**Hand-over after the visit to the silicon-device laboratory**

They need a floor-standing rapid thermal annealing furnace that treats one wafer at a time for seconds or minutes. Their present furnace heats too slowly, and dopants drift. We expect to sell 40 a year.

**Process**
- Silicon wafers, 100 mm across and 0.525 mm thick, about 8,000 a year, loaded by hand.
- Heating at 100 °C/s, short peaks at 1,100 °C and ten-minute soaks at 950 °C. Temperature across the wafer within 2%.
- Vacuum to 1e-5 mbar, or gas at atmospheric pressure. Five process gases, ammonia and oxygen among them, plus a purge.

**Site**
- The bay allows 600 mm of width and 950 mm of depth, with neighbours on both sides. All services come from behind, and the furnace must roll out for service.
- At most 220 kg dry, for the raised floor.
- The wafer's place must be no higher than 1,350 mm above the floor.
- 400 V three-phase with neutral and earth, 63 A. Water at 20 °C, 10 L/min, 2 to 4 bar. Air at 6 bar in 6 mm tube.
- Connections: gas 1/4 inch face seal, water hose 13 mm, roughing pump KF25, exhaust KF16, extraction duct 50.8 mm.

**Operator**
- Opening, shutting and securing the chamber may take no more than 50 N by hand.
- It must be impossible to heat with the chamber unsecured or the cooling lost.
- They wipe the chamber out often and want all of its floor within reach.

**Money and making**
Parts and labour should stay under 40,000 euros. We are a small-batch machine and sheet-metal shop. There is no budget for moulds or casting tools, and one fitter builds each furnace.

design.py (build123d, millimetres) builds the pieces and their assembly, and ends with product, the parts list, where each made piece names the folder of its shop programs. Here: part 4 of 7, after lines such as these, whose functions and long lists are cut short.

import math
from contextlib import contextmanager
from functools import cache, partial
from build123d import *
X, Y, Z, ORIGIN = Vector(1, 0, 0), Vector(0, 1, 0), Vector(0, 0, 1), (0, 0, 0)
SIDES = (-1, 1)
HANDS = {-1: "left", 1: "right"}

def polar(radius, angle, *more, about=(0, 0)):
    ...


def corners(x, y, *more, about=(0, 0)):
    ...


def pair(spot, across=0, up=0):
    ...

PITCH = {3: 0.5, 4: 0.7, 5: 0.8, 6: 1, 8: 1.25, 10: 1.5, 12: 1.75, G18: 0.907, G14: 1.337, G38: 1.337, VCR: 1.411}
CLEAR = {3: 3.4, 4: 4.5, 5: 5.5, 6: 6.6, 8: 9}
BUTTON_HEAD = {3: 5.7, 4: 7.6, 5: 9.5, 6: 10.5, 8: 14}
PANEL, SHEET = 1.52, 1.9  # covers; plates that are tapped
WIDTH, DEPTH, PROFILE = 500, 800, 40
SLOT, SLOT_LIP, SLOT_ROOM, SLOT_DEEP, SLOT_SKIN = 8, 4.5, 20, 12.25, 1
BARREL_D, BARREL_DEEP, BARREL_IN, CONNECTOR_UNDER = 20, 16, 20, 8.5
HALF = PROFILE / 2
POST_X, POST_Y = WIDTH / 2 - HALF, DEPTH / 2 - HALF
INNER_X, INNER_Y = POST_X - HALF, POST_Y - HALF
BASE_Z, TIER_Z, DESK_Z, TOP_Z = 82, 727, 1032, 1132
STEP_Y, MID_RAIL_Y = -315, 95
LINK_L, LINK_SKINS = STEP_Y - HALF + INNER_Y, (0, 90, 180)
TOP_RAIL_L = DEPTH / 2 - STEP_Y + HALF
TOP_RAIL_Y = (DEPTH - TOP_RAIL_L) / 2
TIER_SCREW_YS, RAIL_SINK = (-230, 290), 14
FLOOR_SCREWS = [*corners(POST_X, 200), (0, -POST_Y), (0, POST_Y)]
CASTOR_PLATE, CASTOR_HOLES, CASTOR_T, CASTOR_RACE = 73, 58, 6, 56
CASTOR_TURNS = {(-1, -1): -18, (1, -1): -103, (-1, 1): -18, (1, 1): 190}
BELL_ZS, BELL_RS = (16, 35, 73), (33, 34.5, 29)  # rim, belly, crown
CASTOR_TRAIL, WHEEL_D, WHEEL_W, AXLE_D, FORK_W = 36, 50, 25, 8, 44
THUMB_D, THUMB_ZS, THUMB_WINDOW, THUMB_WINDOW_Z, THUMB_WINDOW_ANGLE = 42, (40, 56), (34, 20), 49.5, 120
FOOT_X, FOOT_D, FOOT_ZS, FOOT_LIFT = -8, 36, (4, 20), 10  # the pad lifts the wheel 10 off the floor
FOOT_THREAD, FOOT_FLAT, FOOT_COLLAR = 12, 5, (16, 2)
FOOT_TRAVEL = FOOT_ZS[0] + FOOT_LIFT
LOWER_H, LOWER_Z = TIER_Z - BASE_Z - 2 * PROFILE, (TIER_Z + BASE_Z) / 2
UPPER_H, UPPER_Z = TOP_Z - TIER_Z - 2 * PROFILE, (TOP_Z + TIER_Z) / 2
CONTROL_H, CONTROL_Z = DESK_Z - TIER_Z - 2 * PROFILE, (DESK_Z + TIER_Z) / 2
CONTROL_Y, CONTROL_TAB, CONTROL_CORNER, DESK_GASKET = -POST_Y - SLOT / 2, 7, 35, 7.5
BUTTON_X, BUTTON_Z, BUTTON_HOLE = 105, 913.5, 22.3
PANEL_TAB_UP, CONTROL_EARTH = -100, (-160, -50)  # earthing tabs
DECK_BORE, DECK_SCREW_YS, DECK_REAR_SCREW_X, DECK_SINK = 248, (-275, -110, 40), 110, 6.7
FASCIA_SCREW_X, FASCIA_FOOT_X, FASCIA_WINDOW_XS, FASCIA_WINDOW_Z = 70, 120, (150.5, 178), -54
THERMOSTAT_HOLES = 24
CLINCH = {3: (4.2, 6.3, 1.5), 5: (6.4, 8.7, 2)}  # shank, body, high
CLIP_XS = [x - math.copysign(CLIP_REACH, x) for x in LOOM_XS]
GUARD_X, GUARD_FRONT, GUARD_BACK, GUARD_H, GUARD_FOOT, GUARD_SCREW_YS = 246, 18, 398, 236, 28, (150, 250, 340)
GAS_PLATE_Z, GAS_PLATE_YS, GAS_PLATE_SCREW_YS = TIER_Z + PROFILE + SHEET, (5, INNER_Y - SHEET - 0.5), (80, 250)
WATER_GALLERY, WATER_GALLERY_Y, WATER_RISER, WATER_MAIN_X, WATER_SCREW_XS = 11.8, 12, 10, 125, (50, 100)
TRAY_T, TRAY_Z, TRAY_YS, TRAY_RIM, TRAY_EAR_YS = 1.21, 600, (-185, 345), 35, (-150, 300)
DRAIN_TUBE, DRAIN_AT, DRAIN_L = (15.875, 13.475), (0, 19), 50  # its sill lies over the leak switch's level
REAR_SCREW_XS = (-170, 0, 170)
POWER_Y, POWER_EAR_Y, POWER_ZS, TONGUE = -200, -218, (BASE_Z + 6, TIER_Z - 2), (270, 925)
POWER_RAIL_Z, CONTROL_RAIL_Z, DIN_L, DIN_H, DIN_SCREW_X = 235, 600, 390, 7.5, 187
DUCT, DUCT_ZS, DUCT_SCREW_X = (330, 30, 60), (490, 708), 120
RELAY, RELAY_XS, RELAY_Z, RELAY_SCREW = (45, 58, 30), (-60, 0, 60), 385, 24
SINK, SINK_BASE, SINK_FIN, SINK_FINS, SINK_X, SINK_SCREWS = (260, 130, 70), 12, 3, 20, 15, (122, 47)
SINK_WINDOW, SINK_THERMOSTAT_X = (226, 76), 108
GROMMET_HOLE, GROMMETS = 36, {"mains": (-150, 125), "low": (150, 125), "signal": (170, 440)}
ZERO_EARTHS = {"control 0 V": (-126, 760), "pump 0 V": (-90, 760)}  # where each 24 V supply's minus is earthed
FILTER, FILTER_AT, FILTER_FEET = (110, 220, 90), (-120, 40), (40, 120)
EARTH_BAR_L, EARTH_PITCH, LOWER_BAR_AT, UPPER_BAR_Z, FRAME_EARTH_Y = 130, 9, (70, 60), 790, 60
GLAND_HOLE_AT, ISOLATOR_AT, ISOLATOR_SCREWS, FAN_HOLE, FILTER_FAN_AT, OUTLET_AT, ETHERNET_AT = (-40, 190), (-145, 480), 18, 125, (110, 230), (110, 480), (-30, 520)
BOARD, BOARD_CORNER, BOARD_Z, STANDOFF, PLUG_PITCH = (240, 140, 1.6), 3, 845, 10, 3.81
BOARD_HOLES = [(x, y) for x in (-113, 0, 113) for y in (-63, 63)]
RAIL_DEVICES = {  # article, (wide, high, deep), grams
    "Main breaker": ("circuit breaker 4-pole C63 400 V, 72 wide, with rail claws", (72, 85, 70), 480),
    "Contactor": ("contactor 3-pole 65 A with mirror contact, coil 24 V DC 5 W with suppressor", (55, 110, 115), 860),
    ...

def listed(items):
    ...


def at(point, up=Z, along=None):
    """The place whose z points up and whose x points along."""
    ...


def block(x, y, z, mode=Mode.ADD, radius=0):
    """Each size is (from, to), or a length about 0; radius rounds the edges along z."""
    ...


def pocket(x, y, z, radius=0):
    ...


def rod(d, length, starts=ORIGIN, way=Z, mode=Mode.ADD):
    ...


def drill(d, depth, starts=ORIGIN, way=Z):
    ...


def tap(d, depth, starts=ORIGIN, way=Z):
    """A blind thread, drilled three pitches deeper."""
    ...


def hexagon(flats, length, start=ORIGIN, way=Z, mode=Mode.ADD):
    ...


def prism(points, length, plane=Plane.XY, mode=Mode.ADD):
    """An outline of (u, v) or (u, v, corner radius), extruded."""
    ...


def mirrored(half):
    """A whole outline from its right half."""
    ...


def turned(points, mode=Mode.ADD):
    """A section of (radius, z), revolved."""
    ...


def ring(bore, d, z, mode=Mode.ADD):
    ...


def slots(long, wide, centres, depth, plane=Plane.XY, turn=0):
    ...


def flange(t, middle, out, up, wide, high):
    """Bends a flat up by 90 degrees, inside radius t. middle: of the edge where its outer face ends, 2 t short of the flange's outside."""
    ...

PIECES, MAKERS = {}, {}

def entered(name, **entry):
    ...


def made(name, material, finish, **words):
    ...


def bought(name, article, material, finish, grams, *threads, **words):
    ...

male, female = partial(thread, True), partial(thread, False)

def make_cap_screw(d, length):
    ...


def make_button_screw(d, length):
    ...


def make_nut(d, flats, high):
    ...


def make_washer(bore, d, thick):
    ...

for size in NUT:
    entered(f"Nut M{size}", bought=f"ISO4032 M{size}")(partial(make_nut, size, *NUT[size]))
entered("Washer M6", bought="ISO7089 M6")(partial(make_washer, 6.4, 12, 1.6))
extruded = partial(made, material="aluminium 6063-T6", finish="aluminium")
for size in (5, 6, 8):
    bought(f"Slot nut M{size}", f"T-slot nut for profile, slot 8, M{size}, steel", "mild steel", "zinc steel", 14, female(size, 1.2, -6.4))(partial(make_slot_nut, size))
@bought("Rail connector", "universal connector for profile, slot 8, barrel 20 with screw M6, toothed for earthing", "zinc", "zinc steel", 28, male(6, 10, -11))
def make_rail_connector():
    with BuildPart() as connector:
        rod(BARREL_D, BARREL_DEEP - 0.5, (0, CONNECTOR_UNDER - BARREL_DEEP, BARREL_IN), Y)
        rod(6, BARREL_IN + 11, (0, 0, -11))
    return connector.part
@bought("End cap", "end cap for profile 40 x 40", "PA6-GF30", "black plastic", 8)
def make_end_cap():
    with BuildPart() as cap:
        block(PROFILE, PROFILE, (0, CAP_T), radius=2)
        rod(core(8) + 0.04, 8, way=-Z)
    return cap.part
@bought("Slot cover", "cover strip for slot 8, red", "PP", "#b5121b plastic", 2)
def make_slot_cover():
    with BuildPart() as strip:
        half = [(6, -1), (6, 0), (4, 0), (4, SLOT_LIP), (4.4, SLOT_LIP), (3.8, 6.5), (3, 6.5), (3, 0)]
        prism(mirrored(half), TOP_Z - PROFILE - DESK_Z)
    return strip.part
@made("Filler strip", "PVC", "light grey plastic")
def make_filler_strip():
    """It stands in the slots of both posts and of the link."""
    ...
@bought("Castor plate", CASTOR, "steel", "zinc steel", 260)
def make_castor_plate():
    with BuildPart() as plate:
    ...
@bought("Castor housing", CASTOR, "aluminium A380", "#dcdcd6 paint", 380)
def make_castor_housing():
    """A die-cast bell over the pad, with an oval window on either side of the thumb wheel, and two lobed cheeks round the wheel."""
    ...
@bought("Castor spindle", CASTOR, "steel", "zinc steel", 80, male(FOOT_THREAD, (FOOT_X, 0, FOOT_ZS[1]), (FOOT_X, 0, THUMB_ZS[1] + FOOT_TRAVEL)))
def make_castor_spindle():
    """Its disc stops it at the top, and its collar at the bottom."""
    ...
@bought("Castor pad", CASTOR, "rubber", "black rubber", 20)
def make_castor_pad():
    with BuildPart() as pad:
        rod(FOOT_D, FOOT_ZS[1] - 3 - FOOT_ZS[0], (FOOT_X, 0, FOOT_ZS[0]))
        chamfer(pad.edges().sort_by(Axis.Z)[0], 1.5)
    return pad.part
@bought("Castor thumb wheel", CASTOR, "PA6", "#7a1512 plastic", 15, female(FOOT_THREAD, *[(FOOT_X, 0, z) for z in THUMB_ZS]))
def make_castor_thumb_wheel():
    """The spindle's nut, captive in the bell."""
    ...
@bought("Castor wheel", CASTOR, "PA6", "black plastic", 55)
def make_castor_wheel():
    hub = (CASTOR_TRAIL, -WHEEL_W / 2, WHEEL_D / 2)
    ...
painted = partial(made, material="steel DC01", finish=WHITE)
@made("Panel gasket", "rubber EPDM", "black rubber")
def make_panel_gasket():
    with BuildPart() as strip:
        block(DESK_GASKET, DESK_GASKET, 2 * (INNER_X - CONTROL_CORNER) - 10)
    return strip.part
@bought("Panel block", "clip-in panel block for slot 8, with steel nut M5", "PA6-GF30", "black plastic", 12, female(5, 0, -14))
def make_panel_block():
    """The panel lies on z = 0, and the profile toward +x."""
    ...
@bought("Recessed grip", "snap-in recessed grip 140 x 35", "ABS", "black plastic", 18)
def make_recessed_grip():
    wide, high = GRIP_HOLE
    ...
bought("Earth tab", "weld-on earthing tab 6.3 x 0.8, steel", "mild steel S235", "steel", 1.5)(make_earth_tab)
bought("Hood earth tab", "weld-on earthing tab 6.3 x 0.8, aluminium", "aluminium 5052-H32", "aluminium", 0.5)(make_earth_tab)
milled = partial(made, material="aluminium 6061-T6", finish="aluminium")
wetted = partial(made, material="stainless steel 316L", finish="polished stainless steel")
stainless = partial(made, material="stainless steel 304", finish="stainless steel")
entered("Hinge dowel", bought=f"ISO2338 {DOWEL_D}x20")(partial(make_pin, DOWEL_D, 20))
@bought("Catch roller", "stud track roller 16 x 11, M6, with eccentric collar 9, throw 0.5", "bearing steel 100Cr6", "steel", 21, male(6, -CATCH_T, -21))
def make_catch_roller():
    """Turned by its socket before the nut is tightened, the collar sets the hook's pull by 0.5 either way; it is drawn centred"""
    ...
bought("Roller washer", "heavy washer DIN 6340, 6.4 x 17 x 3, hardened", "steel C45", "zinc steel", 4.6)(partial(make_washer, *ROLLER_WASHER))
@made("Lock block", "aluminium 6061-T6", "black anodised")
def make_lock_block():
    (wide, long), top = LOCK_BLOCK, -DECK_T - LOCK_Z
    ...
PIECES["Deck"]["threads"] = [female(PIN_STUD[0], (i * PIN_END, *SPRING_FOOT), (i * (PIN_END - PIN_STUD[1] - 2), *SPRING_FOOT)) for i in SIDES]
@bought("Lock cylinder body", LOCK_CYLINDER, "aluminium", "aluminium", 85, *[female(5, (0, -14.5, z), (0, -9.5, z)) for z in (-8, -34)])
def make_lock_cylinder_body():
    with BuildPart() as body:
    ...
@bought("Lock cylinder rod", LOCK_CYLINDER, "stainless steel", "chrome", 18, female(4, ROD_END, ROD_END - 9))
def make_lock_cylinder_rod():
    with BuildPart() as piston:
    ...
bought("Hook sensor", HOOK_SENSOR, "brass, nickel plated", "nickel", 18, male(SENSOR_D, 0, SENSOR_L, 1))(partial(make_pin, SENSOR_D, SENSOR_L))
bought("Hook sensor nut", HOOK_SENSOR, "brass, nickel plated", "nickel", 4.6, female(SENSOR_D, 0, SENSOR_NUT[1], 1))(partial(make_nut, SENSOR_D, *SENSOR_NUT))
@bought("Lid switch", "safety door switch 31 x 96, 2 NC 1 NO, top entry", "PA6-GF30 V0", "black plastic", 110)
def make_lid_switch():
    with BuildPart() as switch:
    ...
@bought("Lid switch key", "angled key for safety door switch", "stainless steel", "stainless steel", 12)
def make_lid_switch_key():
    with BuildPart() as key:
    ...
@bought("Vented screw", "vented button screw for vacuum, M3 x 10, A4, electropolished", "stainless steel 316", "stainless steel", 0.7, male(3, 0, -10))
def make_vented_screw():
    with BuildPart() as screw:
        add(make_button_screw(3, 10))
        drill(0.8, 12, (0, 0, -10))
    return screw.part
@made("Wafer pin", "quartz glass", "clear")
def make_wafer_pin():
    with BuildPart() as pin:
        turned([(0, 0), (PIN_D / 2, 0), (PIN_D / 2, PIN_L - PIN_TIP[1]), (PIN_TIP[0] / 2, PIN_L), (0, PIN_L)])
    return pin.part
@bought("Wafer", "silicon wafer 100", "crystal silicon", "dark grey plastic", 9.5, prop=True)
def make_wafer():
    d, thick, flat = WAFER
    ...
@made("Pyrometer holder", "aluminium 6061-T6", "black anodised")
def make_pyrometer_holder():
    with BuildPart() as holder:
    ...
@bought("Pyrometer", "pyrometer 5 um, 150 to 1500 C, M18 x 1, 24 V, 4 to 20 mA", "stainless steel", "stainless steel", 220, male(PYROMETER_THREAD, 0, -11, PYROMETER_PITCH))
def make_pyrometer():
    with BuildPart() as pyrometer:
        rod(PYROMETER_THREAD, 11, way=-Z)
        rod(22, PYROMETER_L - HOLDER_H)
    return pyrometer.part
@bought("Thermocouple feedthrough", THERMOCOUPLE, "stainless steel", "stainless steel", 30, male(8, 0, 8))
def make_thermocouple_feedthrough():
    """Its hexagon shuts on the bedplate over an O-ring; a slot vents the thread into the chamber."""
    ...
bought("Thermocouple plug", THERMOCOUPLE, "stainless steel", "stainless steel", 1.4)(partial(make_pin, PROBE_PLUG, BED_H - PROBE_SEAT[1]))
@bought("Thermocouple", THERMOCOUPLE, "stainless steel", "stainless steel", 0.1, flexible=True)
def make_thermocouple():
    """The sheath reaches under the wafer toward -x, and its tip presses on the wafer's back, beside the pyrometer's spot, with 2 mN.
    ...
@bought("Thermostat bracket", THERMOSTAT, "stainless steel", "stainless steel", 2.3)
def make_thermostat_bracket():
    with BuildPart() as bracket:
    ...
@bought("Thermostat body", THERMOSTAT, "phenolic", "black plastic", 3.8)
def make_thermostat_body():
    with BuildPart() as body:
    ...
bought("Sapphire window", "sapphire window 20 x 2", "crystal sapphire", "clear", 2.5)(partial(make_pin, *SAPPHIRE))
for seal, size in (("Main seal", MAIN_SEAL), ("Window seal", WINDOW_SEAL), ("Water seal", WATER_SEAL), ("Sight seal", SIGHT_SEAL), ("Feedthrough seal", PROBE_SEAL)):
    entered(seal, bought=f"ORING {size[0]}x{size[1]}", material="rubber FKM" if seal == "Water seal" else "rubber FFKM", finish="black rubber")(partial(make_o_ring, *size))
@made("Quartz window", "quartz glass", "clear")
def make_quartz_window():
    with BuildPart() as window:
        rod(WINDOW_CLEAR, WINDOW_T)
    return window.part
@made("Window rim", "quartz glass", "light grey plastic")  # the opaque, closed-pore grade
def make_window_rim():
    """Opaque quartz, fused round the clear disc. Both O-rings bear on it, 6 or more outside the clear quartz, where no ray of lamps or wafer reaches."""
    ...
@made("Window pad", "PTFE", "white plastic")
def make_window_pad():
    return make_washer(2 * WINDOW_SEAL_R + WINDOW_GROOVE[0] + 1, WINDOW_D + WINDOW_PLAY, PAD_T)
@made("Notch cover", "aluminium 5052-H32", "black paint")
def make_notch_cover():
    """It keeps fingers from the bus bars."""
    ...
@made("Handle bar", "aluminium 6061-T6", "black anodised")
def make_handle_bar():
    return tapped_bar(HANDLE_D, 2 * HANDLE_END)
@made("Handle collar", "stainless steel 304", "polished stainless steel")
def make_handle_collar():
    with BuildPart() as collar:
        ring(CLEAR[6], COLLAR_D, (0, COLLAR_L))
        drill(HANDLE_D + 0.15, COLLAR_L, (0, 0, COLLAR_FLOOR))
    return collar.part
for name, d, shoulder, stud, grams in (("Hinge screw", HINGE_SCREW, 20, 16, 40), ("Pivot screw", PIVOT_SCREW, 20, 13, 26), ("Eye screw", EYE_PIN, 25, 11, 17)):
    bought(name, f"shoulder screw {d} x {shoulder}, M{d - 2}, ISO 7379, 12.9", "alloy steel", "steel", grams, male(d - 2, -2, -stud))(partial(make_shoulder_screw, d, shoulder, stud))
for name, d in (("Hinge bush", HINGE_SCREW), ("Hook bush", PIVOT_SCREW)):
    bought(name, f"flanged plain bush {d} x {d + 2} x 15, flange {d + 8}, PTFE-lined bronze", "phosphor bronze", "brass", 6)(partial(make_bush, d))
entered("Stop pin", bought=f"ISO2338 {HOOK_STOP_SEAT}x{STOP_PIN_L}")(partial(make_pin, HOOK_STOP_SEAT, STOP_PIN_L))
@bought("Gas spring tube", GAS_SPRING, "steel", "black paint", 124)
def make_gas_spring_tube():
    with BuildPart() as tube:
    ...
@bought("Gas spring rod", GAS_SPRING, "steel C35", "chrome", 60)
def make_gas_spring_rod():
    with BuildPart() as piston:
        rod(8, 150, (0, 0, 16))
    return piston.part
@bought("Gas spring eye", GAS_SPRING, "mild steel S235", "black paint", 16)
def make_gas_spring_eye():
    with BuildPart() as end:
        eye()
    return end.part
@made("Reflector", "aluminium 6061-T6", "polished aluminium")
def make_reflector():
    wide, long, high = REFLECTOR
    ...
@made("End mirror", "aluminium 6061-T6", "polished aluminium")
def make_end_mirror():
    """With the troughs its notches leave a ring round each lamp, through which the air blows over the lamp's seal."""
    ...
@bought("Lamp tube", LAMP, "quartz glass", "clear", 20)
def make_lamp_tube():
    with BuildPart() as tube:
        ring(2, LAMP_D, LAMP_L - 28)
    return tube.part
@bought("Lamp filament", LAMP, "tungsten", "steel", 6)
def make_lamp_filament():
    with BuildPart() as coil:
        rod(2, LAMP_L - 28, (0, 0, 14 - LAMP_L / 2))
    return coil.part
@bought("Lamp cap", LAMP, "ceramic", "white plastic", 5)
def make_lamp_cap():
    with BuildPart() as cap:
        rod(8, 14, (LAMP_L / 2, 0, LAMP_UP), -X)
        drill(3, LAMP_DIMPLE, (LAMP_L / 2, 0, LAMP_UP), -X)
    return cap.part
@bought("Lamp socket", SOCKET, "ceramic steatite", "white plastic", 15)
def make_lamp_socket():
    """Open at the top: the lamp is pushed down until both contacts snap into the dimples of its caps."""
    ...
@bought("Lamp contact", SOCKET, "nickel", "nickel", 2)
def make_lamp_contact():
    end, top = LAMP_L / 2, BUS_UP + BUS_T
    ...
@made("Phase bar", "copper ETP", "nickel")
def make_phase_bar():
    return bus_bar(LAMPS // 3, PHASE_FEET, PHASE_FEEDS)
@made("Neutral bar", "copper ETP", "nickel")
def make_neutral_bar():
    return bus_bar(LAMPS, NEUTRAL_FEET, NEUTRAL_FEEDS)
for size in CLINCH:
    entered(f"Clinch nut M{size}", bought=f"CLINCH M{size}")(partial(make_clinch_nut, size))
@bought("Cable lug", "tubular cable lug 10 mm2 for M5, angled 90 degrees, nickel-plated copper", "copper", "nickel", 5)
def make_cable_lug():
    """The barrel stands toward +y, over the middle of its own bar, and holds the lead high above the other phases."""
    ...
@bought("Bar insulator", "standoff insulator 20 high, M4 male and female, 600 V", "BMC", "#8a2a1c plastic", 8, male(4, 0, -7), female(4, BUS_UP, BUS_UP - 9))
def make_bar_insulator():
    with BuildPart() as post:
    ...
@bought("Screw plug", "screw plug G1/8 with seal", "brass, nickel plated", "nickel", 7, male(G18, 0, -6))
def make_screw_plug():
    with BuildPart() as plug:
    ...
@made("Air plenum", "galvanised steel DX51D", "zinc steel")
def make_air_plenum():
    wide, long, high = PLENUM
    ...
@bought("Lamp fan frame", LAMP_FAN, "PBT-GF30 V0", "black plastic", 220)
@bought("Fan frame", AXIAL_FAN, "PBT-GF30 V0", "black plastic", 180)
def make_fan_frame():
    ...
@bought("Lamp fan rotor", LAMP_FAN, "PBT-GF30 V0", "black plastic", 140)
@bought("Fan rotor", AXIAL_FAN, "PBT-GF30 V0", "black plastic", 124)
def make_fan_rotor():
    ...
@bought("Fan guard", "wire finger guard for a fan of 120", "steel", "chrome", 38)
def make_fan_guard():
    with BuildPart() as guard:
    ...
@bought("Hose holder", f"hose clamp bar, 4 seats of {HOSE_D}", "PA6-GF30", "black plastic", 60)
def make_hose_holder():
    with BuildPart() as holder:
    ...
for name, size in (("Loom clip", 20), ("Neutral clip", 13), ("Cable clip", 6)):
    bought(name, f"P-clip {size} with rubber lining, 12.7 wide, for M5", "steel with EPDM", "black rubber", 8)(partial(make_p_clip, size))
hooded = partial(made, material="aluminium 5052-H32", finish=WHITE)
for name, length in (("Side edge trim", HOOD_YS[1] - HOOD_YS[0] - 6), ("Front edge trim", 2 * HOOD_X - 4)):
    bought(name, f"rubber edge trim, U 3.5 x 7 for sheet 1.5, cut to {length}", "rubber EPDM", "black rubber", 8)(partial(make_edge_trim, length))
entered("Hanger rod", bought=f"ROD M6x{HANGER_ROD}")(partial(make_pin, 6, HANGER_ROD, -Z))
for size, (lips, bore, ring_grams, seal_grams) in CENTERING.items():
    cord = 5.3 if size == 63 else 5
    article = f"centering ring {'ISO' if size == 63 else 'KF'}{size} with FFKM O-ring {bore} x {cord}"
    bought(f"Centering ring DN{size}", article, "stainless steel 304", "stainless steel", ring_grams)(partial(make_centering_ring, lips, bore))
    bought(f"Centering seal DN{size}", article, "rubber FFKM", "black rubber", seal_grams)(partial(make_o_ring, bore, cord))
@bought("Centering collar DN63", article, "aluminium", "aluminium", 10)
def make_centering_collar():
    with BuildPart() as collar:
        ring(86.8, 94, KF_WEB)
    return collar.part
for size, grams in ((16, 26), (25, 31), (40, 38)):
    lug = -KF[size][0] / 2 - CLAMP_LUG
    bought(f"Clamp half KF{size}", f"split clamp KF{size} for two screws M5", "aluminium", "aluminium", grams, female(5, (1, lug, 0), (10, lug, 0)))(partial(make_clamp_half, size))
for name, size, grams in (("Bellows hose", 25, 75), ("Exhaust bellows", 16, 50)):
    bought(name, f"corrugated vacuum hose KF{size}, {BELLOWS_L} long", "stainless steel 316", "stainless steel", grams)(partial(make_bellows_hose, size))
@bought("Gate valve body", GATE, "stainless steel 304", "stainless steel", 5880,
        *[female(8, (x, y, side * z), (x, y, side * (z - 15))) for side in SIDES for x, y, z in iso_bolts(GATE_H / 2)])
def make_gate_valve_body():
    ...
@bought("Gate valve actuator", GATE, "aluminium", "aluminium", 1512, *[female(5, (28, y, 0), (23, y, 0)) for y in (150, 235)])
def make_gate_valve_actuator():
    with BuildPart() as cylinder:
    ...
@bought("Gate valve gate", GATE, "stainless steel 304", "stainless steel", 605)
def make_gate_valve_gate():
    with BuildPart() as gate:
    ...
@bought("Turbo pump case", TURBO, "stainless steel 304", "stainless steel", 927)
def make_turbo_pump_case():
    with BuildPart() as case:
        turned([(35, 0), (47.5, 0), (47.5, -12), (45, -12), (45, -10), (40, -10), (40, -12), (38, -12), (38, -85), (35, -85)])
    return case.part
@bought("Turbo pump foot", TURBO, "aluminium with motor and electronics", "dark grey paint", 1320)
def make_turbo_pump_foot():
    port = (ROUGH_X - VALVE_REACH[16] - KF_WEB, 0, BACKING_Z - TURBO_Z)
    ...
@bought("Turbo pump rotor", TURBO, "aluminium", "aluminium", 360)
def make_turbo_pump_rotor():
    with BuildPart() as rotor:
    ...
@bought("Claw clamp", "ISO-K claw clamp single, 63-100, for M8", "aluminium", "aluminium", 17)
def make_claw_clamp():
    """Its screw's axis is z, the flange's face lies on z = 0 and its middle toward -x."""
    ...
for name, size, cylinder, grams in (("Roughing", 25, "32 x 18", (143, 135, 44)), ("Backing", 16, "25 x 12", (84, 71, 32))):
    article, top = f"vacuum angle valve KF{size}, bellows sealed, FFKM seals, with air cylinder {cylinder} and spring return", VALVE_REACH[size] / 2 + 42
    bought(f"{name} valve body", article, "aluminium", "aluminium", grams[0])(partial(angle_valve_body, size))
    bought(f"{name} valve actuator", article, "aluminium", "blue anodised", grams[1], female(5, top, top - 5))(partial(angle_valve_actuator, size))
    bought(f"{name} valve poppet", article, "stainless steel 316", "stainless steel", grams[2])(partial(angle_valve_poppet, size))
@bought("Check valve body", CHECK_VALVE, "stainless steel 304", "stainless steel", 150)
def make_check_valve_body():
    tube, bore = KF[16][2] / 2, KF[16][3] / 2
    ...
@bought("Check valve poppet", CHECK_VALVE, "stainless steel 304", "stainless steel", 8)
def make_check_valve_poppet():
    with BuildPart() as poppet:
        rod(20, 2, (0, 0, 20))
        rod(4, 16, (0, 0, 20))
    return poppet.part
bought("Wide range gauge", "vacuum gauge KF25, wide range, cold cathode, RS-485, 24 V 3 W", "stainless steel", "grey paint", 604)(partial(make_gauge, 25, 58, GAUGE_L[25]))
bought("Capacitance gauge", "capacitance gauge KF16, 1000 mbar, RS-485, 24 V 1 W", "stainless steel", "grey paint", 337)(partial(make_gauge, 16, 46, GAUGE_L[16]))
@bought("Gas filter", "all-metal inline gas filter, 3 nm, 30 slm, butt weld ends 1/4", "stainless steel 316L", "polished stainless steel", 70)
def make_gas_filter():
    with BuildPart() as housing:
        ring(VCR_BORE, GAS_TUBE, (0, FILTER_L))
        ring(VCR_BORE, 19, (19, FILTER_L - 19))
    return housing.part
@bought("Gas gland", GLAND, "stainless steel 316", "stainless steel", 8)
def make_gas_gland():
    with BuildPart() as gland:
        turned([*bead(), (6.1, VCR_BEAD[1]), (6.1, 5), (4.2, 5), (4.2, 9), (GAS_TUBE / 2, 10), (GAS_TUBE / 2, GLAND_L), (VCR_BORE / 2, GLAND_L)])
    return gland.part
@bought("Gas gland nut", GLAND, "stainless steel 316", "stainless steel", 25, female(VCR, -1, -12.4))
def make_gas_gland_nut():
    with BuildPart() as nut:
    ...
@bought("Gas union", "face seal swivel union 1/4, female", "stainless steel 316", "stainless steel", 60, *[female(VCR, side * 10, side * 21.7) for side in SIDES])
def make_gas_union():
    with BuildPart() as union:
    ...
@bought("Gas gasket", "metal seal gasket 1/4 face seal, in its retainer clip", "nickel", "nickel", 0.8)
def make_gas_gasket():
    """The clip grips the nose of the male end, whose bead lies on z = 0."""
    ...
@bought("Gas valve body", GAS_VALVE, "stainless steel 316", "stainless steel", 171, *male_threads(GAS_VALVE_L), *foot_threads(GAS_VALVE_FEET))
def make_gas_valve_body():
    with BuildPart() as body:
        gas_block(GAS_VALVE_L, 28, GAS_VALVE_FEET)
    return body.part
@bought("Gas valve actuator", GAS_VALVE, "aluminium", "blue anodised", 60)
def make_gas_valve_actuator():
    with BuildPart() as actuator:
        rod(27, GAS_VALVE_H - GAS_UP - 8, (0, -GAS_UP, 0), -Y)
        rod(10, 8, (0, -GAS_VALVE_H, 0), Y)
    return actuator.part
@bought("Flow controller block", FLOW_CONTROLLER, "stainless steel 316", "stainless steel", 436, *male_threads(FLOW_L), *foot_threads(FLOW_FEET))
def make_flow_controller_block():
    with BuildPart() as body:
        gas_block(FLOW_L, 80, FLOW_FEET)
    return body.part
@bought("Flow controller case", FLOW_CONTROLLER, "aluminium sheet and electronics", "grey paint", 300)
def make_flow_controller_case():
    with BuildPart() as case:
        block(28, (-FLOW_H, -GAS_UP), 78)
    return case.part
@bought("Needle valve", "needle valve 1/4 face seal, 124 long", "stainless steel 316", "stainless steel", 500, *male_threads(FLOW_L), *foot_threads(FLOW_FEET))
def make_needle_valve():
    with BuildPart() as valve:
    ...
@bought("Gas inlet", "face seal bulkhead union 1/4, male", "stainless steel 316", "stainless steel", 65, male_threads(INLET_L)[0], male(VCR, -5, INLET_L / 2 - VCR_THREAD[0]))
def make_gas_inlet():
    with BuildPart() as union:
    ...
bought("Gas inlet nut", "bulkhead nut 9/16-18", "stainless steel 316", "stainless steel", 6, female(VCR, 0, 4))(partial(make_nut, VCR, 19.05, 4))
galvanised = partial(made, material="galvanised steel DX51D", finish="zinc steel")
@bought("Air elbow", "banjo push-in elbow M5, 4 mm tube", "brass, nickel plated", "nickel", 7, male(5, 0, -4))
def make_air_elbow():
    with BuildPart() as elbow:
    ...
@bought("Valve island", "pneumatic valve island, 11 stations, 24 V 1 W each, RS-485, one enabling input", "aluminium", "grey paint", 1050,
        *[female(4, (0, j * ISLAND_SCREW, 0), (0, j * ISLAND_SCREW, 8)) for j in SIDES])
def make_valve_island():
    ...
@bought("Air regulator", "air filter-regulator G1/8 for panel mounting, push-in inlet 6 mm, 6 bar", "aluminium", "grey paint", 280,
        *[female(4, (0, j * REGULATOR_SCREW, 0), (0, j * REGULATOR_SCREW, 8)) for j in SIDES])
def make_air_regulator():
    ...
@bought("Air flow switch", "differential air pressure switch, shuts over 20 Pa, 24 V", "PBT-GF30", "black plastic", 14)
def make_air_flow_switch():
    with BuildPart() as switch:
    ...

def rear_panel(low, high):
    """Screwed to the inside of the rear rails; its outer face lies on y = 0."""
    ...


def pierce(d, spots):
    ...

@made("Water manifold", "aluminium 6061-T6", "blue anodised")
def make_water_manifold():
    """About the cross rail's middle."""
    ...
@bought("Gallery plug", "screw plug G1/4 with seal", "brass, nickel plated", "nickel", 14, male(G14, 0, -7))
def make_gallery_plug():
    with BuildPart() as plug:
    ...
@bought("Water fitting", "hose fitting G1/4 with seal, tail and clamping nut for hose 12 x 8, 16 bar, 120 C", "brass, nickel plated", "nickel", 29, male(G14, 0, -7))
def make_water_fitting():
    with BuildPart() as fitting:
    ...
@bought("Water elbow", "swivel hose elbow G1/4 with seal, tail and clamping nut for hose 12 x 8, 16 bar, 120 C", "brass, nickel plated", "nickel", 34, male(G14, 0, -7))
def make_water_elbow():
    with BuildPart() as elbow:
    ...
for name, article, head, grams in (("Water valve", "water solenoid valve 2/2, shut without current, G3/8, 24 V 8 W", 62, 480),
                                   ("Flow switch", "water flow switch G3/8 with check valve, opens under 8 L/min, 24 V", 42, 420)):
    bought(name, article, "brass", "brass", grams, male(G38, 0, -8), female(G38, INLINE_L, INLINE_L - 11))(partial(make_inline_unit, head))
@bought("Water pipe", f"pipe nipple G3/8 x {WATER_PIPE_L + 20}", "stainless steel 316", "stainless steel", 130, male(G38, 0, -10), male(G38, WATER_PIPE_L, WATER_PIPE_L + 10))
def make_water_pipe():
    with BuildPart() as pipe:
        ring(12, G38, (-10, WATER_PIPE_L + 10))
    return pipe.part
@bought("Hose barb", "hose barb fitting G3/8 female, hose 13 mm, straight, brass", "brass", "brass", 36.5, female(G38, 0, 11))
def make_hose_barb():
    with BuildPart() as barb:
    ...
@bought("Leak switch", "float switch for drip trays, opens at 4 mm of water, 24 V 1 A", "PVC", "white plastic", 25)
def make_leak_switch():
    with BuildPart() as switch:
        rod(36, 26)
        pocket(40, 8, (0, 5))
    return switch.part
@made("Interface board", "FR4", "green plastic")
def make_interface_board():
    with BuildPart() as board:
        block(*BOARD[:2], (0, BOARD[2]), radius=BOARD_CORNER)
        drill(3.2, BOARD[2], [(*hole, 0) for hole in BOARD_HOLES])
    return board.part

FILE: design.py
@bought("Board standoff", "hexagon standoff M3 x 10, male-female, brass", "brass", "nickel", 2, male(3, 0, -5), female(3, STANDOFF, STANDOFF - 6))
def make_board_standoff():
    with BuildPart() as standoff:
        hexagon(5.5, STANDOFF)
        rod(3, 5, way=-Z)
        drill(3, 6, (0, 0, STANDOFF), -Z)
    return standoff.part


def sink_screws():
    return corners(*SINK_SCREWS, about=(SINK_X, RELAY_Z))


@galvanised("Power plate")
def make_power_plate():
    """Its back lies on y = 0. A tongue carries the board up into the upper bay."""
    t, (low, high) = SHEET, POWER_ZS
    with BuildPart() as plate:
        block(2 * INNER_X - 4 * t, (-t, 0), POWER_ZS)
        block(TONGUE[0], (-t, 0), (high, TONGUE[1]))
        for side in SIDES:
            flange(t, (side * (INNER_X - 2 * t), 0, (low + high) / 2), X * side, -Y, high - low, 32)
        flange(t, (0, -t, TONGUE[1]), Z, Y, TONGUE[0], 16)
        drill(6, 2 * INNER_X, [(-INNER_X, POWER_EAR_Y - POWER_Y - t, z) for z in (BASE_Z + HALF, TIER_Z - HALF)], X)
        pocket((SINK_X - SINK_WINDOW[0] / 2, SINK_X + SINK_WINDOW[0] / 2), (-t, 0), (RELAY_Z - SINK_WINDOW[1] / 2, RELAY_Z + SINK_WINDOW[1] / 2))
        pierce(CLEAR[4], sink_screws())
        pierce(GROMMET_HOLE, GROMMETS.values())
        pierce(CLINCH[5][0], ZERO_EARTHS.values())
        pierce(4, [*[spot for z in (POWER_RAIL_Z, CONTROL_RAIL_Z) for spot in pair((0, z), DIN_SCREW_X)], *[spot for z in DUCT_ZS for spot in pair((0, z), DUCT_SCREW_X)],
                   *pair((0, UPPER_BAR_Z), EARTH_BAR_L / 2 - 6)])
        pierce(3, [(x, y + BOARD_Z) for x, y in BOARD_HOLES])
    return plate.part


@galvanised("Floor")
def make_floor():
    x, y, notch = POST_X + 10, POST_Y + 10, CASTOR_PLATE + 8
    with BuildPart() as floor:
        prism(mirrored([(x - notch, -y), (x - notch, notch - y), (x, notch - y), (x, y - notch), (x - notch, y - notch), (x - notch, y)]), SHEET)
        drill(6, SHEET, [(*spot, 0) for spot in FLOOR_SCREWS])
        drill(4, SHEET, corners(*FILTER_FEET, 0, about=FILTER_AT) + [(*spot, 0) for spot in pair(LOWER_BAR_AT, EARTH_BAR_L / 2 - 6)])
    return floor.part


@painted("Supply panel")
def make_supply_panel():
    with BuildPart() as panel:
        rear_panel(BASE_Z, TIER_Z)
        pierce(40.5, [GLAND_HOLE_AT])
        pierce(BUTTON_HOLE, [ETHERNET_AT])
        pierce(12, [ISOLATOR_AT])
        pierce(CLEAR[4], pair(ISOLATOR_AT, ISOLATOR_SCREWS + 8, ISOLATOR_SCREWS + 8))
        pierce(DRAIN_TUBE[0] + 4, [(DRAIN_AT[0], TRAY_Z + DRAIN_AT[1])])
        for x, z in (FILTER_FAN_AT, OUTLET_AT):
            pocket((x - FAN_HOLE / 2, x + FAN_HOLE / 2), (-SHEET, 0), (z - FAN_HOLE / 2, z + FAN_HOLE / 2))
    return panel.part


@made("Heat sink", "aluminium 6063-T6", "black anodised")
def make_heat_sink():
    """Its face lies on z = 0; the fins run along y."""
    wide, long, deep = SINK
    with BuildPart() as sink:
        block(wide, long, (-SINK_BASE, 0))
        with Locations((0, 0, -deep / 2)), GridLocations((wide - SINK_FIN) / (SINK_FINS - 1), 0, SINK_FINS, 1):
            Box(SINK_FIN, long, deep)
        tap(4, 7.5, corners(*SINK_SCREWS, 0) + [(x - SINK_X, j * RELAY_SCREW, 0) for x in RELAY_XS for j in SIDES], -Z)
        tap(3, 7, [(SINK_THERMOSTAT_X - SINK_X, j * THERMOSTAT_HOLES / 2, 0) for j in SIDES], -Z)
    return sink.part


@bought("Thyristor relay", "phase-angle solid state relay 80 A, 230 V AC, control 0 to 10 V", "PBT-GF30 V0", "black plastic", 118)
def make_thyristor_relay():
    wide, high, deep = RELAY
    with BuildPart() as relay:
        block(wide, high, (0, deep))
        for side in SIDES:
            pocket(11, (side * (RELAY_SCREW - 6), side * high), (4, deep))
            drill(CLEAR[4], 4, (0, side * RELAY_SCREW, 0))
    return relay.part


@bought("DIN rail", f"DIN rail 35 x 7.5, {DIN_L} long", "zinc steel", "zinc steel", 130)
def make_din_rail():
    with BuildPart() as hat:
        prism(mirrored([(13.5, 0), (13.5, DIN_H - 1), (17.5, DIN_H - 1), (17.5, DIN_H), (12.5, DIN_H), (12.5, 1)]), DIN_L, Plane.YZ.offset(-DIN_L / 2))
        drill(5.2, 1, [(i * DIN_SCREW_X, 0, 0) for i in SIDES])
    return hat.part


def make_rail_device(wide, high, deep):
    """A case with a shoulder for the terminals at top and bottom, and two claws for the rail."""
    with BuildPart() as device:
        case = [(high / 2, DIN_H), (high / 2, 0.8 * deep), (0.3 * high, 0.8 * deep), (0.3 * high, DIN_H + deep)]
        prism(mirrored(case), wide, Plane.YZ.offset(-wide / 2))
        for side in SIDES:
            claw = [(17.5, DIN_H), (17.5, DIN_H - 1), (17, DIN_H - 1), (18, DIN_H - 4), (19, DIN_H - 4), (19, DIN_H)]
            prism([(side * y, z) for y, z in claw], wide, Plane.YZ.offset(-wide / 2))
    return device.part


for name, (article, size, grams) in RAIL_DEVICES.items():
    colour = {"Safety relay": "#e0b416 plastic", "Earth terminal": "green plastic", "Controller": "dark grey plastic"}.get(name, "light grey plastic")
    bought(name, article, "PA6-GF30 V0", colour, grams)(partial(make_rail_device, *size))
bought("Rail end stop", "end stop for 35 mm rail, with spring clip", "PA6-GF30 V0", "grey plastic", 7)(partial(make_rail_device, 6, 44, 28))


@bought("Cable duct", f"slotted cable duct 30 x 60, {DUCT[0]} long", "PVC", "grey plastic", 100)
def make_cable_duct():
    long, wide, deep = DUCT
    with BuildPart() as duct:
        half = [(wide / 2, 0), (wide / 2, deep - 3), (wide / 2 + 0.5, deep - 3), (wide / 2, deep), (wide / 2 - 1.5, deep), (wide / 2 - 1.5, 2)]
        prism(mirrored(half), long, Plane.YZ.offset(-long / 2))
        with Locations((0, 0, deep / 2 + 12)), GridLocations(20, 0, 16, 1):
            Box(10, 2 * wide, deep, mode=Mode.SUBTRACT)
        drill(5.2, 2, [(i * DUCT_SCREW_X, 0, 0) for i in SIDES])
    return duct.part


@bought("Duct cover", f"cover for a cable duct of 30, {DUCT[0]} long", "PVC", "grey plastic", 29)
def make_duct_cover():
    long, wide, deep = DUCT
    with BuildPart() as lid:
        half = [(wide / 2 + y, deep + z) for y, z in ((0.6, 0), (0.6, -3), (0, -3), (0.6, -5), (1.8, -5), (1.8, 1.2))]
        prism(mirrored(half), long, Plane.YZ.offset(-long / 2))
    return lid.part


@bought("Large grommet", "rubber grommet for a 36 mm hole, 36 x 30, 2 mm panel", "rubber", "black rubber", 4)
def make_large_grommet():
    with BuildPart() as grommet:
        ring(GROMMET_HOLE - 6, GROMMET_HOLE + 3, (-SHEET - 2, 2))
        ring(GROMMET_HOLE, GROMMET_HOLE + 4, (-SHEET, 0), Mode.SUBTRACT)
    return grommet.part


@bought("Mains filter", "three-phase mains filter with neutral, 400 V 64 A", "aluminium sheet and electronics", "tin", 3100)
def make_mains_filter():
    wide, long, high = FILTER
    with BuildPart() as case:
        block(wide, long, (0, high))
        block(wide, long + 36, (0, 2))
        drill(5.2, 2, corners(*FILTER_FEET, 0))
    return case.part


@bought("Earth bar", "brass earth bar, 11 screw terminals to 16 mm2", "brass", "brass", 110)
def make_earth_bar():
    with BuildPart() as bar:
        block(EARTH_BAR_L, 12, (0, 4))
        block(EARTH_BAR_L - 26, 12, (0, 14))
        drill(CLEAR[4], 4, [(i * (EARTH_BAR_L / 2 - 6), 0, 0) for i in SIDES])
    return bar.part


bought("Earth washer", "serrated lock washer DIN 6798 A, M5", "stainless spring steel 301", "stainless steel", 0.25)(partial(make_washer, 5.3, 10, 1))
bought("Earth plate", "toothed earthing plate for slot 8, M5", "stainless steel", "stainless steel", 4.6)(partial(make_washer, 5.3, 18, 2))
CABLE_GLAND = "short cable gland M40 x 1.5, cable 19 to 28 mm, nylon"
MAINS_CABLE_D = 26


@bought("Cable gland body", CABLE_GLAND, "PA6", "grey plastic", 80, male(40, 0, -14, 1.5))
def make_cable_gland_body():
    with BuildPart() as gland:
        rod(40, 14, way=-Z)
        hexagon(50, 6)
        rod(44, 36)
        hexagon(50, 18, (0, 0, 12))
        drill(MAINS_CABLE_D, 50, (0, 0, -14))
    return gland.part


bought("Cable gland locknut", CABLE_GLAND, "PA6", "grey plastic", 10.4, female(40, 0, 7, 1.5))(partial(make_nut, 40, 50, 7))


def make_louvre(deep):
    """It snaps into a square hole; its face looks to +z."""
    with BuildPart() as louvre:
        block(148, 148, (0, 6), radius=5)
        block(FAN_HOLE - 0.2, FAN_HOLE - 0.2, (-deep, 0))
        for side in SIDES:
            prism([(side * (FAN_HOLE / 2 + y), z) for y, z in ((-0.5, -SHEET), (0.5, -SHEET), (-0.5, -8))], 60, Plane.YZ.offset(-30))
        pocket(FAN_HOLE - 3.2, FAN_HOLE - 3.2, (-deep, 3))
        slots(112, 5, [(0, 11 * k) for k in range(-5, 6)], 6)
    return louvre.part


bought("Filter fan", "flat snap-in filter fan 148 x 148, 55 m3/h, 24 V 5.5 W", "ABS V0", "light grey plastic", 1000)(partial(make_louvre, 60))
bought("Outlet filter", "flat snap-in outlet filter 148 x 148", "ABS V0", "light grey plastic", 180)(partial(make_louvre, 18))
ISOLATOR = "mains isolator switch 4-pole 63 A 400 V, lockable"
ISOLATOR_HOLES = [(side * (ISOLATOR_SCREWS + 8), -side * (ISOLATOR_SCREWS + 8)) for side in SIDES]


@bought("Isolator body", ISOLATOR, "PA6-GF30 V0", "dark grey plastic", 330, *[female(4, (*hole, -SHEET), (*hole, -SHEET - 8)) for hole in ISOLATOR_HOLES])
def make_isolator_body():
    with BuildPart() as body:
        block(76, 84, (-SHEET - 66, -SHEET))
        drill(8.1, 30, (0, 0, -SHEET), -Z)
        drill(4, 8, [(*hole, -SHEET) for hole in ISOLATOR_HOLES], -Z)
    return body.part


@bought("Isolator plate", ISOLATOR, "PC", "#e0b416 plastic", 20)
def make_isolator_plate():
    with BuildPart() as plate:
        block(66, 66, (0, 4), radius=5)
        drill(8.1, 4)
        drill(CLEAR[4], 4, [(*hole, 0) for hole in ISOLATOR_HOLES])
    return plate.part


@bought("Isolator knob", ISOLATOR, "PC", "#b5121b plastic", 30)
def make_isolator_knob():
    with BuildPart() as knob:
        rod(8, 36, (0, 0, -SHEET - 30))
        rod(44, 8, (0, 0, 4.1))
        block(12, 54, (4.1, 30), radius=4)
    return knob.part


def button_neck():
    """The threaded neck of a 22 mm device, behind a panel whose face is z = 0."""
    rod(22, 14, way=-Z)


NECK_THREAD = male(22, -1, -14, 1.5)
ETHERNET, STOP = "Ethernet panel coupler RJ45, 22 mm", "emergency stop button 22 mm with a yellow cone, 40 mm head, 43 high, twist release, 2 NC"
RESET, TWIN = "industrial push button 22 mm with legend holder, momentary, raised, lit 24 V", "twin push button 22 mm, start and stop"
KEY_PITCH = 25


@bought("Ethernet socket", ETHERNET, "PA6", "black plastic", 18, NECK_THREAD)
def make_ethernet_socket():
    with BuildPart() as socket:
        button_neck()
        rod(29, 5)
        pocket(12, 9, (-6, 5))
    return socket.part


bought("Ethernet socket nut", ETHERNET, "PA6", "black plastic", 3, female(22, 0, 5, 1.5))(partial(make_nut, 22, 27, 5))
bought("Stop button collar", "emergency stop legend disc 60", "PC", "#e0b416 plastic", 4)(partial(make_washer, BUTTON_HOLE, 60, 1))


@bought("Emergency stop body", STOP, "PA6", "#e0b416 plastic", 14, NECK_THREAD)
def make_emergency_stop_body():
    with BuildPart() as body:
        rod(22, 15, (0, 0, 1), -Z)
        turned([(0, 1), (19, 1), (17, 14), (0, 14)])
        drill(14.1, 20, (0, 0, 14), -Z)
    return body.part


@bought("Emergency stop head", STOP, "PC", "#b5121b plastic", 14)
def make_emergency_stop_head():
    with BuildPart() as head:
        turned([(0, -1), (7, -1), (7, 19), (14, 19), (14, 27), (20, 30), (20, 41), (0, 43)])
        fillet(head.edges().filter_by(GeomType.CIRCLE).sort_by(Axis.Z)[-1], 4)
    return head.part


@bought("Reset button body", RESET, "PA6", "black plastic", 14, NECK_THREAD)
def make_reset_button_body():
    with BuildPart() as body:
        button_neck()
        block(30, (-16, 26), (0, 2), radius=1.5)
        rod(29, 8)
        drill(24.2, 6, (0, 0, 2))
    return body.part


@bought("Reset button cap", RESET, "PC", "#b5121b plastic", 3)
def make_reset_button_cap():
    with BuildPart() as cap:
        rod(24, 10, (0, 0, 6))
        fillet(cap.edges().sort_by(Axis.Z)[-1], 2)
    return cap.part


@bought("Twin button body", TWIN, "PA6", "black plastic", 18, NECK_THREAD)
def make_twin_button_body():
    with BuildPart() as body:
        button_neck()
        block(27, 51, (0, 9), radius=6)
        for side in SIDES:
            pocket(23.2, (side * (KEY_PITCH / 2 - 10.6), side * (KEY_PITCH / 2 + 10.6)), (2, 9), 4)
    return body.part


def make_key():
    with BuildPart() as key:
        block(23, 21, (6, 14), radius=4)
    return key.part


bought("Start key", TWIN, "PC", "#1c4a5c plastic", 2)(make_key)
bought("Stop key", TWIN, "PC", "#b5121b plastic", 2)(make_key)


def make_contact_block():
    """Its ring is screwed on the neck, against the panel's back on z = 0."""
    with BuildPart() as contacts:
        rod(30, 16)
        block(30, 40, (16, 44))
        drill(22, 14)
    return contacts.part


bought("Emergency stop contacts", STOP, "PA6-GF30 V0", "dark grey plastic", 32, female(22, 0, 14, 1.5))(make_contact_block)
bought("Contact block", "fixing ring with two contact blocks for 22 mm buttons, 24 V 6 A", "PA6-GF30 V0", "dark grey plastic", 32, female(22, 0, 14, 1.5))(make_contact_block)


def tie_bridge():
    block(19, 19, (0, 2), radius=2)
    block(10, 8, (0, 6))
    pocket(5, 8, (2, 4.5))


@bought("Adhesive tie mount", "self-adhesive cable tie mount 19 x 19", "ABS", "white plastic", 1.3)
def make_adhesive_tie_mount():
    with BuildPart() as mount:
        tie_bridge()
    return mount.part


@bought("Slot tie mount", "clip-in cable tie mount for slot 8", "PA6", "black plastic", 2)
def make_slot_tie_mount():
    with BuildPart() as mount:
        tie_bridge()
        for side in SIDES:
            claw = [(4, 0), (4, -SLOT_LIP), (4.5, -SLOT_LIP), (3.6, -7), (2.6, -7), (2.6, 0)]
            prism([(side * y, z) for y, z in claw], 12, Plane.YZ.offset(-6))
    return mount.part


# ======== Assembly: each call notes the copies, their body and their step of the order

PLACES, BODIES, JOINS, JOINTS, COUPLES, STOPS, ORDER, NAMED = {}, {"frame": []}, [], [], [], [], [], {}
BENCH = {"steps": ORDER, "body": "frame", "pose": Location()}


def digits(vector):
    return [round(v, 4) + 0.0 for v in vector]


def point(spot):
    return digits((BENCH["pose"] * Pos(spot)).position)


def turn_by(place, way):
    return (place * Pos(way)).position - place.position


def heading(way):
    return [round(v, 6) + 0.0 for v in turn_by(BENCH["pose"], way)]


@contextmanager
def bench(**state):
    before = dict(BENCH)
    BENCH.update(state)
    yield
    BENCH.update(before)


def step(names, way=None, travel=60, **words):
    """way: where the copies come from, or a list of moves from their place outward."""
    move = {} if way is None else {"path": [heading(v) for v in way]} if isinstance(way, list) else {"from": heading(way), "travel": travel}
    BENCH["steps"].append({"put": names, **move, **words})


@contextmanager
def group(name, way, travel=60):
    steps = []
    with bench(steps=steps):
        yield
    BENCH["steps"].append({"group": name, "steps": steps})
    step([f"@{name}"], way, travel)


def copy_of(piece, place, body=None):
    PLACES.setdefault(piece, []).append(BENCH["pose"] * place)
    name = f"{piece}-{len(PLACES[piece])}"
    BODIES.setdefault(body or BENCH["body"], []).append(name)
    return name


def fit(piece, places, way=None, travel=60, body=None, **joins):
    """Copies of one piece in one step. joins: kind=the copy or copies that each is joined to."""
    names = [copy_of(piece, place, body) for place in listed(places)]
    step(names, way, travel)
    JOINS.extend([name, other, kind] for name in names for kind, others in joins.items() for other in listed(others))
    return names if isinstance(places, list) else names[0]


def fit_unit(parts, place, way=None, travel=60):
    """The parts of one bought unit; one that moves is given as (piece, body)."""
    names = [copy_of(part[0], place, part[1]) if isinstance(part, tuple) else copy_of(part, place) for part in parts]
    step(names, way, travel)
    return names

def fasten(kind, d, length, spots, way, base=Location(), via=()):
    """Screws whose heads bear at spots and look that way, both given in base. via: their further way out of the frame."""
    name = f"{kind} screw M{d}x{length}"
    standard, maker = ("ISO4762", make_cap_screw) if kind == "Cap" else ("ISO7380", make_button_screw)
    if name not in PIECES:
        entered(name, bought=f"{standard} M{d}x{length}", finish="blackened steel" if kind == "Panel" else "stainless steel")(partial(maker, d, length))
    out = turn_by(base, way)
    return fit(name, [base * at(spot, way) for spot in listed(spots)], [out * (length + 2), *via] if via else out, length + 2)


def joint(name, kind, moves, spot, axis, on="frame", **words):
    JOINTS.append({"name": name, "type": kind, "on": on, "moves": moves, "at": point(spot), "axis": heading(axis), **words})


def copies(piece):
    return [place * MAKERS[piece]() for place in PLACES[piece]]


def slot_nuts(d, spots, out, along):
    """Nuts under spots on a profile's face; they are pushed in from its end."""
    names = [copy_of(f"Slot nut M{d}", at(Vector(spot) - out * SLOT_LIP, out, along)) for spot in listed(spots)]
    step(names, along, DEPTH)


def rail(piece, middle, face, outer, length, way, nuts=(), travel=700):
    """A rail with its two connectors, slid down the slots that it ends on. face: where the barrels go in; nuts: (thread, spots, face) for later screws."""
    along, middle = outer.cross(face), Vector(middle)
    with group(f"{piece.lower()} {len(PLACES.get(piece, [])) + 1}", way, travel):
        name = fit(piece, at(middle, along, outer))
        for d, spots, out in nuts:
            slot_nuts(d, spots, out, along)
        for end in SIDES:
            mouth, inward = middle + along * (end * length / 2) + face * (HALF - CONNECTOR_UNDER), along * -end
            fit("Rail connector", at(mouth, inward, face.cross(inward)), face, 30)
            fit("Slot nut M6", at(mouth - inward * SLOT_LIP, inward, face), -inward, 15)
        if piece == "Upper side rail":
            step_post(middle.X)
    return name


def step_post(x):
    fit("Step post", Pos(x, STEP_Y, UPPER_Z), Z)
    fasten("Cap", 8, 40, (x, STEP_Y, TIER_Z + RAIL_SINK), -Z)


def corner(i, j, z):
    """A post's place, with its closed faces outward."""
    return Location((i * POST_X, j * POST_Y, z), (0, 0, {(1, 1): 0, (-1, 1): 90, (-1, -1): 180, (1, -1): 270}[i, j]))


def earth_tab(key, on, place, piece="Earth tab"):
    """Stud-welded before the coat, and masked from it."""
    NAMED[key] = fit(piece, place, turn_by(place, Z), 20, weld=on), BENCH["pose"] * place


def build_lower_tier():
    for k, (i, j) in enumerate(corners(1, 1)):
        fit("Lower post", corner(i, j, LOWER_Z), Z if k else None)
    for i in SIDES:
        x = i * POST_X
        rail("Base side rail", (x, 0, BASE_Z + HALF), Z, X * i, 2 * INNER_Y, Z,
             [(8, (x, i * (POST_Y - CASTOR_HOLES), BASE_Z), -Z), (5, [(x, y, BASE_Z) for u, y in FLOOR_SCREWS if u == x], -Z),
              (8, (x, -i * (POST_Y - CASTOR_HOLES), BASE_Z), -Z), (5, [(i * INNER_X, y, BASE_Z + HALF) for y in (POWER_EAR_Y, FRAME_EARTH_Y)[:1 + (i > 0)]], X * -i)])
    for j in SIDES:
        y = j * POST_Y
        rail("Base cross rail", (0, y, BASE_Z + HALF), Z, Y * j, 2 * INNER_X, Z,
             [(8, (-j * (POST_X - CASTOR_HOLES), y, BASE_Z), -Z), (5, (0, y, BASE_Z), -Z), (8, (j * (POST_X - CASTOR_HOLES), y, BASE_Z), -Z),
              *[(5, [(x, INNER_Y, BASE_Z + HALF) for x in REAR_SCREW_XS], -Y)] * (j > 0)])
    for i in SIDES:
        rail("Lower side rail", (i * POST_X, 0, TIER_Z - HALF), -Z, X * i, 2 * INNER_Y, Z,
             [(5, [(i * INNER_X, y, TIER_Z - HALF) for y in (POWER_EAR_Y, *TRAY_EAR_YS)], X * -i), (8, [(i * POST_X, y, TIER_Z) for y in TIER_SCREW_YS], Z)], 60)
    for j in SIDES:
        rail("Cross rail", (0, j * POST_Y, TIER_Z - HALF), -Z, Y * j, 2 * INNER_X, Z, [(5, [(x, INNER_Y, TIER_Z - HALF) for x in REAR_SCREW_XS], -Y)] * (j > 0), 60)


def build_castors():
    for (i, j), turn in CASTOR_TURNS.items():
        name, x, y = f"{'front' if j < 0 else 'rear'} {HANDS[i]}", i * (POST_X - CASTOR_HOLES / 2), j * (POST_Y - CASTOR_HOLES / 2)
        place, fork = Location((x, y, 0), (0, 0, turn)), f"{name} castor"
        pad, thumb, axle = f"{name} pad", f"{name} thumb wheel", polar(CASTOR_TRAIL, turn, WHEEL_D / 2, about=(x, y))
        parts = fit_unit([("Castor housing", fork), ("Castor spindle", pad), ("Castor thumb wheel", thumb), ("Castor pad", pad), ("Castor wheel", f"{name} wheel")], place, -Z)
        (housing, spindle, nut, rubber, _), swung = parts, dict.fromkeys(parts, heading(turn_by(place, Y * FORK_W / 3)))
        parts.append(copy_of("Castor plate", Pos(x, y)))
        JOINS.append([rubber, spindle, "glue"])  # bonded to its disc by the castor's maker
        for u, v in sorted(corners(CASTOR_HOLES / 2, CASTOR_HOLES / 2), key=partial(math.dist, polar(CASTOR_TRAIL, turn))):
            if u * i > 0 or v * j > 0:
                fasten("Button", 8, 16, (x + u, y + v, BASE_Z - CASTOR_T), -Z, via=[Vector(u, v) * 3])
                if math.dist((x + u, y + v), axle[:2]) < (FORK_W + BUTTON_HEAD[8]) / 2:
                    BENCH["steps"][-1]["aside"] = swung  # the fork is swivelled off the screw that it covers
        joint(f"{name} swivel", "hinge", fork, (x, y, BELL_ZS[2]), Z)
        joint(f"{name} wheel", "hinge", f"{name} wheel", axle, turn_by(place, Y), fork)
        foot, lead = polar(FOOT_X, turn, about=(x, y)), PITCH[FOOT_THREAD] / 360
        joint(thumb, "hinge", thumb, (*foot, sum(THUMB_ZS) / 2), Z, fork, range=[0, round(FOOT_TRAVEL / lead)])
        joint(pad, "slide", pad, (*foot, BELL_ZS[1]), -Z, fork, range=[0, FOOT_TRAVEL])
        COUPLES.append({"follows": pad, "drive": thumb, "ratio": lead, "between": [spindle, nut]})
        STOPS.extend({"joint": pad, "at": travel, "between": [spindle, other]} for travel, other in ((0, housing), (FOOT_TRAVEL, nut)))


def build_upper_tier():
    for i in SIDES:
        fit("Front post", corner(i, -1, CONTROL_Z), Z)
        fit("Rear post", corner(i, 1, UPPER_Z - HALF), Z)
    for j in SIDES:
        rail("Cross rail", (0, j * POST_Y, TIER_Z + HALF), Z, Y * j, 2 * INNER_X, Z, [(5, [(x, INNER_Y, TIER_Z + HALF) for x in REAR_SCREW_XS], -Y)] * (j > 0))
    for k, i in enumerate(SIDES, 1):
        x, link_y, link_z = i * POST_X, LINK_L / 2 - INNER_Y, DESK_Z - HALF
        rail("Upper side rail", (x, 0, TIER_Z + HALF), Z, -X, 2 * INNER_Y, Z, [(5, [(x, y, TIER_Z + PROFILE) for y in GAS_PLATE_SCREW_YS], Z)])
        fasten("Cap", 8, 35, [(x, y, TIER_Z + PROFILE - RAIL_SINK) for y in TIER_SCREW_YS], Z)
        fit("Filler strip", Pos(x, link_y, TIER_Z + PROFILE), Z, 400)
        slot_nuts(8, (x, -INNER_Y, link_z), Y, Z)
        fit("Desk link", at((x, link_y, link_z), Y, -X), Z, 150)
        fasten("Cap", 8, 60, (x, STEP_Y + HALF - RAIL_SINK, link_z), Y)
        fit("Slot cover", Pos(x, STEP_Y - HALF, DESK_Z), -Y, 20, snap=f"Step post-{k}")
    with group("control panel", Z, 300):
        face = at((0, CONTROL_Y, CONTROL_Z), -Y)
        panel = fit("Control panel", face)
        earth_tab("control panel", panel, face * at((*CONTROL_EARTH, -PANEL), -Z, -Y))
        fit("Panel gasket", [face * at((0, j * (CONTROL_H + DESK_GASKET) / 2, -PANEL - DESK_GASKET / 2), X) for j in SIDES], Y, glue=panel)
        build_buttons()
    rail("Desk rail", (0, -POST_Y, DESK_Z - HALF), -Z, -Y, 2 * INNER_X, Z, [(5, [(i * FASCIA_FOOT_X, -INNER_Y, DESK_Z - HALF) for i in SIDES], Y)], 60)
    for k, i in enumerate(SIDES, 1):
        fit("End cap", Pos(i * POST_X, -POST_Y, DESK_Z), Z, 20, press=f"Front post-{k}")


def build_top_frame():
    z = TOP_Z - HALF
    with group("top frame", Z):
        for i in SIDES:
            fit("Top side rail", at((i * POST_X, TOP_RAIL_Y, z), Y * -i, X * i), Z if i > 0 else None)
            slot_nuts(6, [(i * POST_X, y, TOP_Z) for y in DECK_SCREW_YS], Z, Y)
            slot_nuts(5, [(i * POST_X, y, TOP_Z) for y in GUARD_SCREW_YS], Z, Y)
        under = [(x, MID_RAIL_Y, z - HALF) for x in (*[i * x for i in SIDES for x in WATER_SCREW_XS], *CLIP_XS)]
        rail("Top cross rail", (0, MID_RAIL_Y, z), -Y, Z, 2 * INNER_X, Y, [(6, [(i * DECK_REAR_SCREW_X, MID_RAIL_Y, TOP_Z) for i in SIDES], Z), (5, under, -Z)])
        rail("Top cross rail", (0, POST_Y, z), -Y, Z, 2 * INNER_X, Y, [(5, [(x, INNER_Y, z) for x in REAR_SCREW_XS], -Y)], 60)
        for k, i in enumerate(SIDES, 1):
            for j in SIDES:
                fit("End cap", at((i * POST_X, TOP_RAIL_Y + j * TOP_RAIL_L / 2, z), Y * j), Y * j, 20, press=f"Top side rail-{k}")
    fasten("Cap", 8, 40, [(i * POST_X, y, TOP_Z - RAIL_SINK) for i in SIDES for y in (STEP_Y, POST_Y)], Z)
